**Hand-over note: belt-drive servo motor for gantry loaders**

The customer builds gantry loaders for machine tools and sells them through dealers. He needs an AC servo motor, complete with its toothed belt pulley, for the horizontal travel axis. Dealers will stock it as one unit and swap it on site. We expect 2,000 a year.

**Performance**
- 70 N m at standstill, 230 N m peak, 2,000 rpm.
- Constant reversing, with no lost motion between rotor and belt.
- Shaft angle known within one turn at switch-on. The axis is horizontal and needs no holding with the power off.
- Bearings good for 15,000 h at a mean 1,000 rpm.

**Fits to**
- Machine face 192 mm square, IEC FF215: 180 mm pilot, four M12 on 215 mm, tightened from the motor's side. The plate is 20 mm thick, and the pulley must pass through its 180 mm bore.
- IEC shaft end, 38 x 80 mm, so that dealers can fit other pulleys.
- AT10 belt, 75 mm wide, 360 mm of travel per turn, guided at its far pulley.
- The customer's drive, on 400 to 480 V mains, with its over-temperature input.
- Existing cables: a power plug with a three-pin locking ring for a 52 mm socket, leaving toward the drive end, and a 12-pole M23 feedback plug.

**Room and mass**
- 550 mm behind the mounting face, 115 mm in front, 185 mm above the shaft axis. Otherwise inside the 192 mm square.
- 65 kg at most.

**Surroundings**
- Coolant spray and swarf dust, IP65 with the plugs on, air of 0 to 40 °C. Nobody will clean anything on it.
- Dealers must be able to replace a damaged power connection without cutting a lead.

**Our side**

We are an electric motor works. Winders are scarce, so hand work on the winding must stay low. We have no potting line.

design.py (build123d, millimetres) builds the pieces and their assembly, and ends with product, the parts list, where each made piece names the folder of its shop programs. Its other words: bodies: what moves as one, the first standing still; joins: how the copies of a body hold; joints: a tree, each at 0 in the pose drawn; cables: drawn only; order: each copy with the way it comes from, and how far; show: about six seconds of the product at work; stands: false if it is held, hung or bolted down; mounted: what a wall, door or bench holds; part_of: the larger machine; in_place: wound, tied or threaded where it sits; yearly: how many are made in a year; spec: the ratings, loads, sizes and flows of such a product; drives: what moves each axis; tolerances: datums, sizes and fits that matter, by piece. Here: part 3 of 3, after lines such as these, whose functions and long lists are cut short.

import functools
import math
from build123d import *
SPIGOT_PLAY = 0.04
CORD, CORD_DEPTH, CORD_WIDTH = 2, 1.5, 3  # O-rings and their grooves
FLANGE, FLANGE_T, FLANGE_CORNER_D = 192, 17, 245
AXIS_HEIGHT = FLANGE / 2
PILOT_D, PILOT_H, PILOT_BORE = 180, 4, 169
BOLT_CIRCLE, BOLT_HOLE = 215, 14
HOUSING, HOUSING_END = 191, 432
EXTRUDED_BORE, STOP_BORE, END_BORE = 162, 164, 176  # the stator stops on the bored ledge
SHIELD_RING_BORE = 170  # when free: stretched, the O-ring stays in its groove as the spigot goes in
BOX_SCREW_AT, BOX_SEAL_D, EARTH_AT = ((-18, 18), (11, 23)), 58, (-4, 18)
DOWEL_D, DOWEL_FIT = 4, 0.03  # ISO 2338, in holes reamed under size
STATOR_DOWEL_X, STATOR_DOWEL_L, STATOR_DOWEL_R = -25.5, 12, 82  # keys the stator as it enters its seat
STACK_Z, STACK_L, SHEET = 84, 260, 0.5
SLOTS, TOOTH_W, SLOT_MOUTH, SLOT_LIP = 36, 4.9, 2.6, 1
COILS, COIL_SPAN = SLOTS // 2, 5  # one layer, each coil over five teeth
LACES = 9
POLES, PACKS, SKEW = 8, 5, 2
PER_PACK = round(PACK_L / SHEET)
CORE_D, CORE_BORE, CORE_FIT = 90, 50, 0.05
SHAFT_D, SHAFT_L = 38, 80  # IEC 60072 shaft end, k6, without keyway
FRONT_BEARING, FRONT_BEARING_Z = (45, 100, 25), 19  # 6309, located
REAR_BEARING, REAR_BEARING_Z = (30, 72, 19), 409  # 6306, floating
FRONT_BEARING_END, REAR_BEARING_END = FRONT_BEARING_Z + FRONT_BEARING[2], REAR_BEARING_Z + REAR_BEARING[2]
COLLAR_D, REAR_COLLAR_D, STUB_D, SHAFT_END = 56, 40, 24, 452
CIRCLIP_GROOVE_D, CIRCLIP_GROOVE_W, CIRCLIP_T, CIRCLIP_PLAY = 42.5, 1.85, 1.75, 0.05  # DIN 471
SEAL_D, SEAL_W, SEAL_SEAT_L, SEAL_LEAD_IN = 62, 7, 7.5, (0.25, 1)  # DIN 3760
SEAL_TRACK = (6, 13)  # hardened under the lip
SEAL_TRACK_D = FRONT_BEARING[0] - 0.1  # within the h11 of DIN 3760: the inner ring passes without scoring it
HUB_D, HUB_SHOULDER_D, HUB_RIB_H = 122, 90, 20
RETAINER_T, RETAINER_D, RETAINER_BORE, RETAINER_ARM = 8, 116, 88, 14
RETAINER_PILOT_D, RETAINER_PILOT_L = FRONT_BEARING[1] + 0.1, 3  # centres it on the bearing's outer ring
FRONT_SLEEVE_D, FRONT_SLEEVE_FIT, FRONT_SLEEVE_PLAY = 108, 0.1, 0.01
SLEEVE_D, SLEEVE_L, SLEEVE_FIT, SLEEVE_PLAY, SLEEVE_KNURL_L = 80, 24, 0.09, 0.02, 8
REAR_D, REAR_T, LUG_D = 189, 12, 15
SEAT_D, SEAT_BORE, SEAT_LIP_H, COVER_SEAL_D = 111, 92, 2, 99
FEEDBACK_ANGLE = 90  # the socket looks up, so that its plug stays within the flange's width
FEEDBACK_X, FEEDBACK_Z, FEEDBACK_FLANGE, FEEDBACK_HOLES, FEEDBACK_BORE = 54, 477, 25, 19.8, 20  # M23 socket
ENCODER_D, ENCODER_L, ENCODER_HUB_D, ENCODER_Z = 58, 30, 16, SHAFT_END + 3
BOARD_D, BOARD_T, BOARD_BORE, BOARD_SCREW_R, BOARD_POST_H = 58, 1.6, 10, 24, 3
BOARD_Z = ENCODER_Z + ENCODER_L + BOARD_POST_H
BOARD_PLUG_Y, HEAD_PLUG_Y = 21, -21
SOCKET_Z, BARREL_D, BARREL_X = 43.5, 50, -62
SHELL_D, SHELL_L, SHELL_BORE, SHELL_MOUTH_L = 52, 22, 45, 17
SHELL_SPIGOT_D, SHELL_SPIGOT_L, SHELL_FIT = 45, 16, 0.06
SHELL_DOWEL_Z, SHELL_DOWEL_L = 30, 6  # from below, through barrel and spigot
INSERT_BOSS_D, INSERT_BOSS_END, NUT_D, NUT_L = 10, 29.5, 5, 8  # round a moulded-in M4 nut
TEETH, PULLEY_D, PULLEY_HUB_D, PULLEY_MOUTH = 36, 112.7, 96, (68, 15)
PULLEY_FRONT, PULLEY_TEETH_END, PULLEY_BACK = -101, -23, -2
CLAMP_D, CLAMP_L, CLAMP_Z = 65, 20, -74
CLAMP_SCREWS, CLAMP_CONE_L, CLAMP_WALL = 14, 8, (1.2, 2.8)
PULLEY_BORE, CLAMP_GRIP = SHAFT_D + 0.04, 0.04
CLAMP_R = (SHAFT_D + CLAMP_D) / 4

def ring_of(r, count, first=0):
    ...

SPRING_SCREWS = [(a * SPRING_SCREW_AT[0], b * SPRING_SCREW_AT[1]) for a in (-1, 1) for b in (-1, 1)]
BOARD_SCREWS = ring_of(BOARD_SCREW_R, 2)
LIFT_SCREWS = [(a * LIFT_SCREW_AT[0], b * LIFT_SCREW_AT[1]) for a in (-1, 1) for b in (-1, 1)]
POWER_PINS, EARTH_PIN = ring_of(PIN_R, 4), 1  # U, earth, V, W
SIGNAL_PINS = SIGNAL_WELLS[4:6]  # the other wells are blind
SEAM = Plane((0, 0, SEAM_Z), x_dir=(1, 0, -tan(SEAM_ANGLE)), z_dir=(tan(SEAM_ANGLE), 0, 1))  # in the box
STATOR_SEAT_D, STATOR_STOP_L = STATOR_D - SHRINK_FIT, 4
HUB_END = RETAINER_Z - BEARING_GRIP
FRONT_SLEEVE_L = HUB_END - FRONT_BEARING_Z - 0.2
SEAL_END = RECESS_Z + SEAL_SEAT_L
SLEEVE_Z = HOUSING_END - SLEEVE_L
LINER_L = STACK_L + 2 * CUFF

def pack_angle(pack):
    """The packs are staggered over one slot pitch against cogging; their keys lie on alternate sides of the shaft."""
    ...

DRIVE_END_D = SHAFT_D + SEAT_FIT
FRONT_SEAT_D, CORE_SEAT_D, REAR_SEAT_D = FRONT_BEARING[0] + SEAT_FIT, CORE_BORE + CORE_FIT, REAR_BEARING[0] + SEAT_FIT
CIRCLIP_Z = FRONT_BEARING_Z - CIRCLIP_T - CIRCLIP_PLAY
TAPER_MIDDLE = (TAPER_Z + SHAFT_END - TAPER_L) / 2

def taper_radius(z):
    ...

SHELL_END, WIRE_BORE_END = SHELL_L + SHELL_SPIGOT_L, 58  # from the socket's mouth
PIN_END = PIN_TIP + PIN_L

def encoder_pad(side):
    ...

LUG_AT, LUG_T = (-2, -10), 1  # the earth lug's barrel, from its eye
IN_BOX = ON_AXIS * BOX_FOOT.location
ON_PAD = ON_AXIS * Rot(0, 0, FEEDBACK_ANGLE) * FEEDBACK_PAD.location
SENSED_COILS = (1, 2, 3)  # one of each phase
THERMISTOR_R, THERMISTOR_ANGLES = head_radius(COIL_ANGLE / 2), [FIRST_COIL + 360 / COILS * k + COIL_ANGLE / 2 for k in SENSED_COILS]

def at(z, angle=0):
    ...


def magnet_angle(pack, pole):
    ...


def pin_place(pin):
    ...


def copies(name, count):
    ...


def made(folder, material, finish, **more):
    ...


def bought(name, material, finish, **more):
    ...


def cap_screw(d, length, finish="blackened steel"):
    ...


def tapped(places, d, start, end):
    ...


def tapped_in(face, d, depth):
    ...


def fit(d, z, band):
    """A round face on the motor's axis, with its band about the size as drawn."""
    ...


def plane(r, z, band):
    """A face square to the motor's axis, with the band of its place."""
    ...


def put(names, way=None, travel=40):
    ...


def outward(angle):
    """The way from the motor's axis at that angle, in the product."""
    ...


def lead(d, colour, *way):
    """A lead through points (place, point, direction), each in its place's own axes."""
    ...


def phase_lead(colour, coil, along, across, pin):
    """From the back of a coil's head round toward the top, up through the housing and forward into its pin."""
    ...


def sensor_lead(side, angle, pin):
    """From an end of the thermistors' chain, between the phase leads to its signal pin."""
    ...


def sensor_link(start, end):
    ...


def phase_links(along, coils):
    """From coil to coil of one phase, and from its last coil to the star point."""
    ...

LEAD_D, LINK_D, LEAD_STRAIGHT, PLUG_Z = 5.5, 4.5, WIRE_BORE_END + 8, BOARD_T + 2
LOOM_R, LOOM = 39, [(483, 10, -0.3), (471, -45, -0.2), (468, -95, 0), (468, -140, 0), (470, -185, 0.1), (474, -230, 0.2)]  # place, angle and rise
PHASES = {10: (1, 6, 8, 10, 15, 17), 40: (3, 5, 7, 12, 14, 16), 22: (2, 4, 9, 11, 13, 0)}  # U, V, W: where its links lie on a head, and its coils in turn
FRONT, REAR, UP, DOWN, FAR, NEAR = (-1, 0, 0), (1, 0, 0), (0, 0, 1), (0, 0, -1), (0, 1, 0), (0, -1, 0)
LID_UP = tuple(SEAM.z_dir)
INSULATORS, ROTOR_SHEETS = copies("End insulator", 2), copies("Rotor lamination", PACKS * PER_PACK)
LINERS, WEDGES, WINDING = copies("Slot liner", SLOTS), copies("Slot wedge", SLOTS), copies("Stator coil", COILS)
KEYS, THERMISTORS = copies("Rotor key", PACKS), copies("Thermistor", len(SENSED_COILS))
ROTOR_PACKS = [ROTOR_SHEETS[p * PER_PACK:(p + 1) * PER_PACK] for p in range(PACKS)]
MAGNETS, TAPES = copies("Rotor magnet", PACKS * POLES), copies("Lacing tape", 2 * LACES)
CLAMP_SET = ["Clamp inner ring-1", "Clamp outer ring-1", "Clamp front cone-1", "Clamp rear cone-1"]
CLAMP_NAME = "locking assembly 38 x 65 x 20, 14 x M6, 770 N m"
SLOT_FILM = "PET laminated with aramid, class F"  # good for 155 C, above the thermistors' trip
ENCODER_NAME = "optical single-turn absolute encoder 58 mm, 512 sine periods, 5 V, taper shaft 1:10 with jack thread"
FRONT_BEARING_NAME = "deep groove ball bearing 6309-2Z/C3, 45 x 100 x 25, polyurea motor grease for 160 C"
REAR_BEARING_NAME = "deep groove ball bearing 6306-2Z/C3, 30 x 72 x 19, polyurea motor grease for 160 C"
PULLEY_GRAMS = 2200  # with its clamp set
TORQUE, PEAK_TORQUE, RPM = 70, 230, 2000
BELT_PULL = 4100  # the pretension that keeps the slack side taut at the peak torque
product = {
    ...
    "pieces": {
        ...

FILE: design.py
        "Contact insert": made("contact_insert", "bakelite", "black plastic"),
        "Contact carrier": made("contact_carrier", "bakelite", "black plastic"),
        "Power pin": made("power_pin", "brass C360", "silver"),
        "Rating plate": made("rating_plate", "PET", "#4a484e plastic"),
        "Stock label": made("stock_label", "PET", "white plastic"),
        "Hot surface sign": made("hot_surface_sign", "PET", "yellow plastic"),
        "Lifting bracket": made("lifting_bracket", "structural steel S355", "zinc steel"),
        "End insulator": made("end_insulator", SLOT_FILM, "#efe9d6 plastic"),
        "Slot liner": made("slot_liner", SLOT_FILM, "#efe9d6 plastic"),
        "Slot wedge": made("slot_wedge", SLOT_FILM, "#d9c9a0 plastic"),
        "Shaft": made("shaft", "steel C45", "steel"),
        "Rotor lamination": made("rotor_lamination", "electrical steel M400-50A", "steel"),
        "Balance ring": made("balance_ring", "stainless steel 303", "stainless steel"),
        "Bearing retainer": made("bearing_retainer", "structural steel S355", "zinc steel"),
        "Front sleeve": made("front_sleeve", "steel C45", "steel"),
        "Bearing sleeve": made("bearing_sleeve", "steel C45", "steel"),
        "Torque spring": made("torque_spring", "stainless spring steel 301", "stainless steel"),
        "Encoder board": made("encoder_board", "FR4", "green plastic"),
        "Pulley": made("pulley", "aluminium 7075-T6", "aluminium"),
        # The core is no catalogue unit: the maker, or a stamper working to its drawing, punches and welds it
        "Stator core": bought("welded lamination stack 168 x 100 x 260, 36 slots, 505 sheets M400-50A", "electrical steel M400-50A", "steel", grams=18950),
        # Only wire and tape are bought: the maker winds the coils and the rotor's band itself
        "Stator coil": bought("enamelled copper wire 1.06 mm, class F, as a motor winding coil, 400 V", "copper", "copper", grams=336),
        "Lacing tape": bought("polyester lacing tape 2 mm", "fabric", "white fabric", grams=0.1),
        "Thermistor": bought("PTC thermistor 140 C, one of a DIN 44082 triplet, the winding's sensor for the drive's overheat trip", "epoxy", "blue plastic", grams=0.15),
        "Star point splice": bought("insulated crimp splice 25 mm2", "copper", "yellow plastic", grams=8),
        "Rotor magnet": bought("NdFeB arc magnet N38UH, 51.6 x 30 x 3.7, nickel plated", "NdFeB", "nickel", grams=42),
        "Rotor band": bought("glass fibre banding tape with epoxy resin", "glass fibre", "#d8cf9a plastic", grams=77),
        "Rotor key": bought("parallel key DIN 6885 A 5 x 5 x 50", "steel C45", "steel", grams=9.5),
        "Front bearing inner ring": bought(FRONT_BEARING_NAME, "steel", "steel", grams=250),
        "Front bearing outer ring": bought(FRONT_BEARING_NAME, "steel", "steel", grams=590),
        "Rear bearing inner ring": bought(REAR_BEARING_NAME, "steel", "steel", grams=105),
        "Rear bearing outer ring": bought(REAR_BEARING_NAME, "steel", "steel", grams=245),
        "Circlip": bought("circlip DIN 471 45 x 1.75", "spring steel", "blackened steel", grams=8, flexible=True),
        "Wave spring": bought("wave spring washer 71 x 61 x 0.6, 6 free, 190 N bearing preload at 4", "spring steel", "blackened steel", grams=4, flexible=True),
        "Shaft seal": bought("radial shaft seal DIN 3760 A 45 x 62 x 7 FKM", "rubber FKM", "brown rubber", grams=16),
        "Shield O-ring": bought(f"ORING {SHIELD_RING_BORE}x{CORD}", "rubber FKM", "black rubber"),
        "Cover O-ring": bought(f"ORING {COVER_SEAL_D + 1}x{CORD}", "rubber FKM", "black rubber"),
        "Box O-ring": bought(f"ORING {BOX_SEAL_D + 1}x{CORD}", "rubber FKM", "black rubber"),
        "Encoder body": bought(ENCODER_NAME, "aluminium", "aluminium", grams=190,
                               threads=[*[tapped_in(encoder_pad(side), 3, 7) for side in (1, -1)],
                                        *tapped(BOARD_SCREWS, 3, ENCODER_L + BOARD_POST_H, ENCODER_L + BOARD_POST_H - 7)]),
        "Encoder shaft": bought(ENCODER_NAME, "stainless steel", "stainless steel", grams=45),
        "Feedback socket": bought("M23 flange socket, 12 poles, keyed, with its flat seal, IP67", "brass", "nickel", grams=40),
        "Signal pin": bought("crimp pin contact 1.5 mm, long, gold plated", "brass", "gold", grams=1.3),
        "Earth lug": bought("ring terminal M5 for 10 mm2, angled, tinned", "copper", "tin", grams=3),
        "Clamp inner ring": bought(CLAMP_NAME, "steel", "steel", grams=43),
        "Clamp outer ring": bought(CLAMP_NAME, "steel", "steel", grams=65),
        "Clamp front cone": bought(CLAMP_NAME, "steel", "steel", grams=72),
        "Clamp rear cone": bought(CLAMP_NAME, "steel", "steel", grams=75, threads=tapped(ring_of(CLAMP_R, CLAMP_SCREWS), 6, 0, CLAMP_CONE_L)),
        "Earth washer": {"bought": "DIN137 M5", "finish": "zinc steel"},
        "Screw seal": bought("bonded seal washer U 6.7 x 10 x 1, steel with an FKM lip", "steel", "zinc steel", grams=0.3),
        "Stator dowel": {"bought": f"ISO2338 {DOWEL_D}x{STATOR_DOWEL_L}", "finish": "steel"},
        "Shell dowel": {"bought": f"ISO2338 {DOWEL_D}x{SHELL_DOWEL_L}", "finish": "stainless steel"},
        "Insert nut": {"bought": f"INSERT M4x{NUT_L}", "finish": "brass"},
        "Clamp screw": cap_screw(6, 20),
        "Retainer screw": cap_screw(6, 45),
        "Front shield screw, thread lock": cap_screw(6, 20),
        "Rear shield screw, thread lock": cap_screw(6, 25),
        "Cover screw, thread lock": cap_screw(4, 12),
        "Box screw, thread lock": cap_screw(4, 12),
        "Lid screw, thread lock": cap_screw(4, 14),
        "Carrier screw, thread lock": cap_screw(4, 16),
        "Earth screw": cap_screw(5, 10, "zinc steel"),
        "Encoder centre screw, thread lock": cap_screw(5, 50),
        "Encoder screw, thread lock": cap_screw(3, 6),
        "Spring screw, thread lock": cap_screw(3, 6),
        "Board screw, thread lock": cap_screw(3, 6),
        "Socket screw, thread lock": cap_screw(3, 8),
        "Bracket screw": cap_screw(5, 12, "zinc steel"),
    },
    "bodies": {
        "frame": ["Housing-1"],
        "rotor": ["Shaft-1", *KEYS, *ROTOR_SHEETS, *MAGNETS, "Rotor band-1", *copies("Balance ring", 2), "Front bearing inner ring-1", "Rear bearing inner ring-1",
                  "Circlip-1", "Encoder shaft-1", "Encoder centre screw, thread lock-1", "Pulley-1", *CLAMP_SET, *copies("Clamp screw", CLAMP_SCREWS)],
    },
    "joins": [
        ["Stator core-1", "Housing-1", "press"],  # shrunk in at 180 C
        ["Stator dowel-1", "Housing-1", "press"],
        ["Lead bush-1", "Housing-1", "press"],
        *[[film, "Stator core-1", "glue"] for film in (*INSULATORS, *LINERS)],  # the impregnating resin bonds insulators, liners, wedges and coils
        *[[wedge_, liner_, "glue"] for wedge_, liner_ in zip(WEDGES, LINERS)],
        *[[coil_, LINERS[(2 * k + 1 + side) % SLOTS], "glue"] for k, coil_ in enumerate(WINDING) for side in (0, COIL_SPAN)],
        *[[tape, WINDING[(2 * (k % LACES) + 1) % COILS], "tie"] for k, tape in enumerate(TAPES)],
        *[[sensor, WINDING[k], "glue"] for sensor, k in zip(THERMISTORS, SENSED_COILS)],
        ["Star point splice-1", "Stator coil-1", "glue"],
        *[[key_, "Shaft-1", "press"] for key_ in KEYS],
        *[[a, b, "glue"] for pack_ in ROTOR_PACKS for a, b in zip(pack_, pack_[1:])],  # by the strip's bonding varnish, which also insulates
        *[[sheet, "Shaft-1", "press"] for sheet in ROTOR_SHEETS],
        *[[ring_, "Shaft-1", "press"] for ring_ in copies("Balance ring", 2)],
        *[[magnet_, ROTOR_PACKS[k // POLES][PER_PACK // 2], "glue"] for k, magnet_ in enumerate(MAGNETS)],  # to its whole pack
        *[["Rotor band-1", under, "glue"] for under in (*MAGNETS, *copies("Balance ring", 2))],
        ["Front bearing inner ring-1", "Shaft-1", "press"],
        ["Rear bearing inner ring-1", "Shaft-1", "press"],
        ["Circlip-1", "Shaft-1", "snap"],
        ["Front sleeve-1", "Front shield-1", "press"],  # bored to size after pressing
        ["Bearing sleeve-1", "Rear shield-1", "press"],  # bored to size after pressing
        ["Shaft seal-1", "Front shield-1", "press"],
        ["Socket shell-1", "Connector base-1", "press"],  # with a film of sealant
        *[["Shell dowel-1", piece, "press"] for piece in ("Connector base-1", "Socket shell-1")],
        ["Contact insert-1", "Insert nut-1", "overmould"],
        ["Lid gasket-1", "Connector lid-1", "glue"],  # self-adhesive
        # Both slit rings slide in loose; the screws then draw the cones in, which clamp them to their seats whatever the sizes' scatter
        ["Clamp inner ring-1", "Shaft-1", "press"],
        ["Clamp outer ring-1", "Pulley-1", "press"],
        ["Rating plate-1", "Housing-1", "glue"],
        ["Stock label-1", "Housing-1", "glue"],
        *[[sign, "Housing-1", "glue"] for sign in copies("Hot surface sign", 2)],
    ],
    "joints": [{"name": "shaft", "type": "hinge", "on": "frame", "moves": "rotor", "at": [0, 0, AXIS_HEIGHT], "axis": [1, 0, 0]}],
    "drives": [{"joint": "shaft", "by": ["Stator coil-1", "Rotor magnet-1"], "rated": TORQUE, "peak": PEAK_TORQUE, "speed": RPM * 6, "brake": False}],
    # Supplies, all from the separate drive:
    #   DC link 540 to 750 V, switched to U, V and W: 32 A at standstill, 145 A peak; 10 mm2 leads from the power pins to three coils.
    #     Each phase is six coils of eight turns in series, 2.18 N m an ampere hot, 296 V at 2,000 rpm cold; the three ends meet in the star point splice.
    #     Coils 2, 5, 8, 11, 14 and 17 of PHASES lie under the other pole, and are linked the other way round.
    #   Earth: the top power pin, which leads, 10 mm2, to the lug on the housing's milled, bare seat. The box's bare foot stands on that seat;
    #     the lid's bare rim and the pressed-in shell bear on the box.
    #   Thermistors: one in each phase, in series, on two signal pins to the drive's sensor input, which switches off at 140 C. No brake, no fan.
    #   Encoder: 8 V, 0.15 A through the feedback socket and an eight-wire loom to the board, which gives the optical head 5 V.
    #     Sine and cosine leave it push-pull, 1 V peak to peak into 120 ohm; position and motor data leave it on RS-485.
    #   The stop circuit lies in the drive, which brakes and then takes the torque away.
    "cables": [
        phase_lead("brown", 1, 32, 9, 0),  # U
        phase_lead("black", 3, 48, -9, 2),  # V
        phase_lead("grey", 2, 18, 0, 3),  # W
        lead(LEAD_D, "#9acd32", *[(IN_BOX, (EARTH_AT[0] + LUG_AT[0], EARTH_AT[1] + LUG_AT[1], z), UP) for z in (8, 30)],
             (pin_place(EARTH_PIN), (0, 0, WIRE_BORE_END - 4), DOWN), (pin_place(EARTH_PIN), (0, 0, PIN_END - 1), DOWN)),
        *[sensor_lead(side, angle, pin) for side, angle, pin in zip((1, -1), THERMISTOR_ANGLES[::2], SIGNAL_PINS)],
        *[sensor_link(a, b) for a, b in zip(THERMISTOR_ANGLES, THERMISTOR_ANGLES[1:])],
        *[link for along, coils in PHASES.items() for link in phase_links(along, coils)],
        lead(1.2, "grey", (at(ENCODER_Z), (0, -ENCODER_D / 2, ENCODER_L - 6), (0, -1, 0)), (at(BOARD_Z), (0, -ENCODER_D / 2 - 8, -4), UP),
             (at(BOARD_Z), (0, HEAD_PLUG_Y - 3, PLUG_Z), (0, 1, 0))),
        # The loom runs round the encoder, clear of it, and so is long enough to be unplugged with the cover lifted.
        lead(3, "black", (at(BOARD_Z), (0, BOARD_PLUG_Y + 3, PLUG_Z), (0, 1, 0)), (at(BOARD_Z), (13, BOARD_PLUG_Y + 16, PLUG_Z), (1, 0, 0)),
             *[(at(z, angle), (LOOM_R, 0, 0), (0, -1, rise)) for z, angle, rise in LOOM],
             (at(FEEDBACK_Z, FEEDBACK_ANGLE), (33.5, 13, 0), (0, -1, 0)), (ON_PAD, (0, 0, -8), UP)),
    ],
    "order": [
        {"group": "stator", "steps": [
            put("Stator core-1"),
            put("End insulator-1", FRONT, 5),
            put("End insulator-2", REAR, 5),
            put(LINERS, REAR, LINER_L + 10),
            put(WEDGES, REAR, LINER_L + 10),  # the inserter pushes each wedge in behind its coil, in the same stroke
            *[{"put": [coil_], "in_place": "wound"} for coil_ in WINDING],  # wound on a former and drawn in through the slots' mouths
            put([*THERMISTORS, "Star point splice-1"], REAR, 15),
            {"put": TAPES, "in_place": "tied"},
        ]},
        {"group": "front shield", "steps": [
            put("Front shield-1"),
            put("Front sleeve-1", REAR),
            put(["Front bearing inner ring-1", "Front bearing outer ring-1"], REAR),
            put("Bearing retainer-1", REAR),
            put(copies("Screw seal", 4), FRONT, 20),
            put(copies("Retainer screw", 4), FRONT, 60),
            put("Shield O-ring-1", REAR),
        ]},
        # Each pack is stacked on a keyed mandrel and baked.
        *[{"group": f"pack {p + 1}", "steps": [put(pack_[0]), *[put(sheet, REAR, 5) for sheet in pack_[1:]]]} for p, pack_ in enumerate(ROTOR_PACKS)],
        {"group": "rotor", "steps": [
            put("Shaft-1"),
            put("Balance ring-1", REAR, 380),
            # A pack comes from the oven at 200 C with its bore 0.11 wider, and is pushed on over its key.
            *[step for p in range(PACKS) for step in (put(KEYS[p], outward(90 + pack_angle(p)), 10), put(f"@pack {p + 1}", REAR, 370))],
            put("Balance ring-2", REAR, 110),
            *[put(magnet_, outward(magnet_angle(*divmod(k, POLES))), 15) for k, magnet_ in enumerate(MAGNETS)],
            {"put": ["Rotor band-1"], "in_place": "wound"},
            put(["Rear bearing inner ring-1", "Rear bearing outer ring-1"], REAR),
            put("@front shield", FRONT, 140),  # pressed on by the inner ring, with a tube through the seal's seat
            put("Circlip-1", FRONT, 110),
            put("Shaft seal-1", FRONT, 100),  # greased, over a sleeve, with the shield backed at its joint face
            # The shaft stands on its bare rear end, so that no force of fitting the clamp set passes through a bearing.
            put("Pulley-1", FRONT, 90),
            put(CLAMP_SET, FRONT, 60),
            put(copies("Clamp screw", CLAMP_SCREWS), FRONT, 60),
        ]},
        {"group": "rear shield", "steps": [put("Rear shield-1"), put("Bearing sleeve-1", FRONT), put("Wave spring-1", FRONT), put("Shield O-ring-2", FRONT)]},
        {"group": "insert", "steps": [put("Insert nut-1"), put("Contact insert-1", FRONT)]},
        # The press tool takes the shell by its master keyway; the dowel's hole is then reamed through both.
        {"group": "socket", "steps": [put("Connector base-1"), put("Socket shell-1", FRONT), put("Shell dowel-1", DOWN, 10), put("@insert", FRONT, 50)]},

        # The pins are crimped to their leads above the open box, and then laid into the carrier from the side.
        {"group": "contacts", "steps": [
            put("Contact carrier-1"),
            *[put(pin, (0, *place), 15) for pin, place in zip([*copies("Power pin", 4), *copies("Signal pin", 2)], [*POWER_PINS, *SIGNAL_PINS])],
        ]},
        {"group": "lid", "steps": [put("Connector lid-1"), put("Lid gasket-1", tuple(-SEAM.z_dir), 10)]},
        {"group": "cover", "steps": [put("Encoder cover-1"), put("Feedback socket-1", UP), put(copies("Socket screw, thread lock", 4), UP)]},
        put("Housing-1"),
        put("Stator dowel-1", UP, 20),
        put("@stator", REAR, 390),  # the housing, at 180 C, is 0.4 wider than the stator; the leads trail along the axis
        put("Lead bush-1", UP, 20),  # the leads are then fed up through it from the open rear end
        put("@rotor", FRONT, 440),  # on a guide, against the magnets' pull
        put(copies("Front shield screw, thread lock", 8), FRONT),
        put("@rear shield", REAR),
        put(copies("Rear shield screw, thread lock", 8), REAR),
        put("Box O-ring-1", UP, 10),
        put("@socket", UP),
        put(copies("Box screw, thread lock", 4), UP, 80),
        put("Earth lug-1", UP, 60),
        put("Earth washer-1", UP, 60),
        put("Earth screw-1", UP, 60),
        put("@contacts", REAR, 120),
        put("Carrier screw, thread lock-1", REAR, 100),
        put("@lid", LID_UP),
        put(copies("Lid screw, thread lock", 2), LID_UP, 50),
        put("Torque spring-1", REAR),
        put(copies("Spring screw, thread lock", len(SPRING_SCREWS)), REAR, 50),
        put(["Encoder body-1", "Encoder shaft-1"], REAR, 50),
        put("Encoder centre screw, thread lock-1", REAR, 70),
        put("Encoder screw, thread lock-1", FAR),  # through the slots, once the taper has seated: the spring stays unstrained
        put("Encoder screw, thread lock-2", NEAR),
        put("Encoder board-1", REAR),
        put(copies("Board screw, thread lock", 2), REAR),
        put("Cover O-ring-1", REAR, 60),
        put("@cover", REAR, 60),  # its loom is plugged into the board first
        put(copies("Cover screw, thread lock", 4), REAR, 70),
        put("Rating plate-1", NEAR, 10),
        put("Stock label-1", UP, 10),
        put("Hot surface sign-1", NEAR, 10),
        put("Hot surface sign-2", FAR, 10),
        put("Lifting bracket-1", UP),  # comes off before the power plug goes on
        put(copies("Bracket screw", len(LIFT_SCREWS)), UP),
    ],
    "show": [
        {"move": {"shaft": 90}, "seconds": 0.7},
        {"move": {"shaft": 180}, "seconds": 0.7},
        {"move": {"shaft": 900}, "seconds": 2.2, "steady": True},
        {"move": {"shaft": 810}, "seconds": 0.7},
        {"move": {"shaft": 0}, "seconds": 1.8},
    ],
    "stands": False,
    "mounted": ["Front shield-1"],  # four M12 into the machine, which also guards pulley and belt
    "part_of": "machine axis with a toothed belt",
    "tolerances": {
        "Housing": {"general": "ISO 2768-mK", "datums": [[HOUSING / 2 - 3, 0, FLANGE_T], [END_BORE / 2, 0, FLANGE_T + 5]],
                    "features": [fit(END_BORE, FLANGE_T + 5, "H7"), fit(END_BORE, HOUSING_END - 5, "H7"), fit(STATOR_SEAT_D, STACK_Z + STACK_L / 2, "H7"),
                                 plane(HOUSING / 2 - 3, HOUSING_END, 0.1), plane(STOP_BORE / 2 + 1, STACK_Z, 0.2)]},
        "Front shield": {"general": "ISO 2768-mK", "datums": [[FLANGE / 2 - 3, 0, FLANGE_T], [(END_BORE - SPIGOT_PLAY) / 2, 0, FLANGE_T + 2]],
                         "features": [fit(END_BORE - SPIGOT_PLAY, FLANGE_T + 2, "js6"), fit(PILOT_D, -PILOT_H / 2, "js6"), fit(FRONT_SLEEVE_D, FRONT_BEARING_Z + 10, "JS6"),
                                      fit(SEAL_D, SEAL_END - 3, "H8"), plane(HUB_SHOULDER_D / 2 + 2, FRONT_BEARING_Z, 0.03), plane(HUB_D / 2 - 3, HUB_END, 0.03)]},
        "Rear shield": {"general": "ISO 2768-mK", "datums": [[REAR_D / 2 - 3, 0, HOUSING_END], [(END_BORE - SPIGOT_PLAY) / 2, 0, HOUSING_END - 2]],
                        "features": [fit(END_BORE - SPIGOT_PLAY, HOUSING_END - 2, "js6"), fit(SLEEVE_D, SLEEVE_Z + 10, "H7")]},
        "Front sleeve": {"general": "ISO 2768-mK", "datums": [[FRONT_SLEEVE_D / 2 - 2, 0, 0], [(FRONT_SLEEVE_D + FRONT_SLEEVE_FIT) / 2, 0, FRONT_SLEEVE_L / 2]],
                         "features": [fit(FRONT_SLEEVE_D + FRONT_SLEEVE_FIT, FRONT_SLEEVE_L / 2, "js6"), fit(FRONT_BEARING[1] + FRONT_SLEEVE_PLAY, FRONT_SLEEVE_L / 2, "JS6")]},
        "Bearing retainer": {"general": "ISO 2768-mK", "datums": [[RETAINER_D / 2 - 3, 0, 0], [RETAINER_PILOT_D / 2, 0, RETAINER_PILOT_L / 2]],
                             "features": [fit(RETAINER_PILOT_D, RETAINER_PILOT_L / 2, "JS9"), plane(RETAINER_BORE / 2 + 3, RETAINER_PILOT_L, 0.03)]},
        # The punched bore is 0.01 to 0.11 tight on the shaft.
        "Rotor lamination": {"general": "ISO 2768-fH", "datums": [[CORE_D / 2 - 2, 0, 0], [CORE_BORE / 2, 0, SHEET / 2]],
                             "features": [{"at": [CORE_BORE / 2, 0, SHEET / 2], "size": [-0.05, 0.03]}]},
        "Socket shell": {"general": "ISO 2768-fH", "datums": [[SHELL_D / 2 - 2, 0, SHELL_L], [(SHELL_SPIGOT_D + SHELL_FIT) / 2, 0, SHELL_DOWEL_Z]],
                         "features": [fit(SHELL_SPIGOT_D + SHELL_FIT, SHELL_DOWEL_Z, "js7")]},
        "Connector base": {"general": "ISO 2768-mK", "datums": [[BARREL_X, BARREL_D / 2 - 1, SOCKET_Z], [BARREL_X + 8, SHELL_SPIGOT_D / 2, SOCKET_Z]],
                           "features": [{"at": [BARREL_X + 8, SHELL_SPIGOT_D / 2, SOCKET_Z], "size": "H7"}]},
        "together": [["Connector base", "Socket shell"]],
        "Bearing sleeve": {"general": "ISO 2768-mK", "datums": [[SLEEVE_D / 2 - 2, 0, SLEEVE_L], [(SLEEVE_D + SLEEVE_FIT) / 2, 0, SLEEVE_L / 2]],
                           "features": [fit(SLEEVE_D + SLEEVE_FIT, SLEEVE_L / 2, "js7"), fit(REAR_BEARING[1] + SLEEVE_PLAY, SLEEVE_L / 2, "JS6")]},
        "Pulley": {"general": "ISO 2768-mK", "datums": [[PULLEY_D / 2 - 10, 0, PULLEY_FRONT], [PULLEY_BORE / 2, 0, PULLEY_TEETH_END]],
                   "features": [fit(PULLEY_BORE, PULLEY_TEETH_END, "JS7"), fit(CLAMP_D, CLAMP_Z + CLAMP_L / 2, "H8")]},
        "Shaft": {"general": "ISO 2768-mK", "datums": [[COLLAR_D / 2 - 2, 0, FRONT_BEARING_END], [FRONT_SEAT_D / 2, 0, FRONT_BEARING_Z + 10]],
                  "features": [fit(DRIVE_END_D, -SHAFT_L / 2, "js6"), fit(SEAL_TRACK_D, sum(SEAL_TRACK) / 2, "js8"), fit(FRONT_SEAT_D, FRONT_BEARING_Z + 10, "js5"),
                               fit(CORE_SEAT_D, STACK_Z + STACK_L / 2, "js6"), fit(REAR_SEAT_D, REAR_BEARING_Z + 10, "js5"),
                               # The taper is ground to a plug gauge: 0.02 either way sets the encoder within 0.2 along the axis.
                               {"at": [0, 0, TAPER_MIDDLE], "d": 2 * taper_radius(TAPER_MIDDLE), "size": [-0.02, 0.02], "position": 0.02},
                               plane(CIRCLIP_GROOVE_D / 2 + 0.6, CIRCLIP_Z, 0.03),
                               plane(REAR_COLLAR_D / 2 - 2, REAR_BEARING_Z, 0.1), plane(STUB_D / 2 - 3, SHAFT_END, 0.1)]},
    },
    "spec": {
        "grams": 55000 + PULLEY_GRAMS,
        "mates": [["Front shield-1", f"PCD {BOLT_CIRCLE}"]],
        "loads": [{"joint": "shaft", "newton_metres": PEAK_TORQUE},
                  {"on": "Pulley-1", "newtons": BELT_PULL, "way": [0, 0, -1], "at": [(PULLEY_FRONT + PULLEY_TEETH_END) / 2, 0, AXIS_HEIGHT + PULLEY_D / 2]}],
        "volts": 400, "ip": 65, "rpm": RPM,
        "celsius": [0, 100],  # the housing at the rated torque, in air of 40 C
        "ambient": 90,  # the air round the encoder board, whose parts are the 125 C grades
    },
}
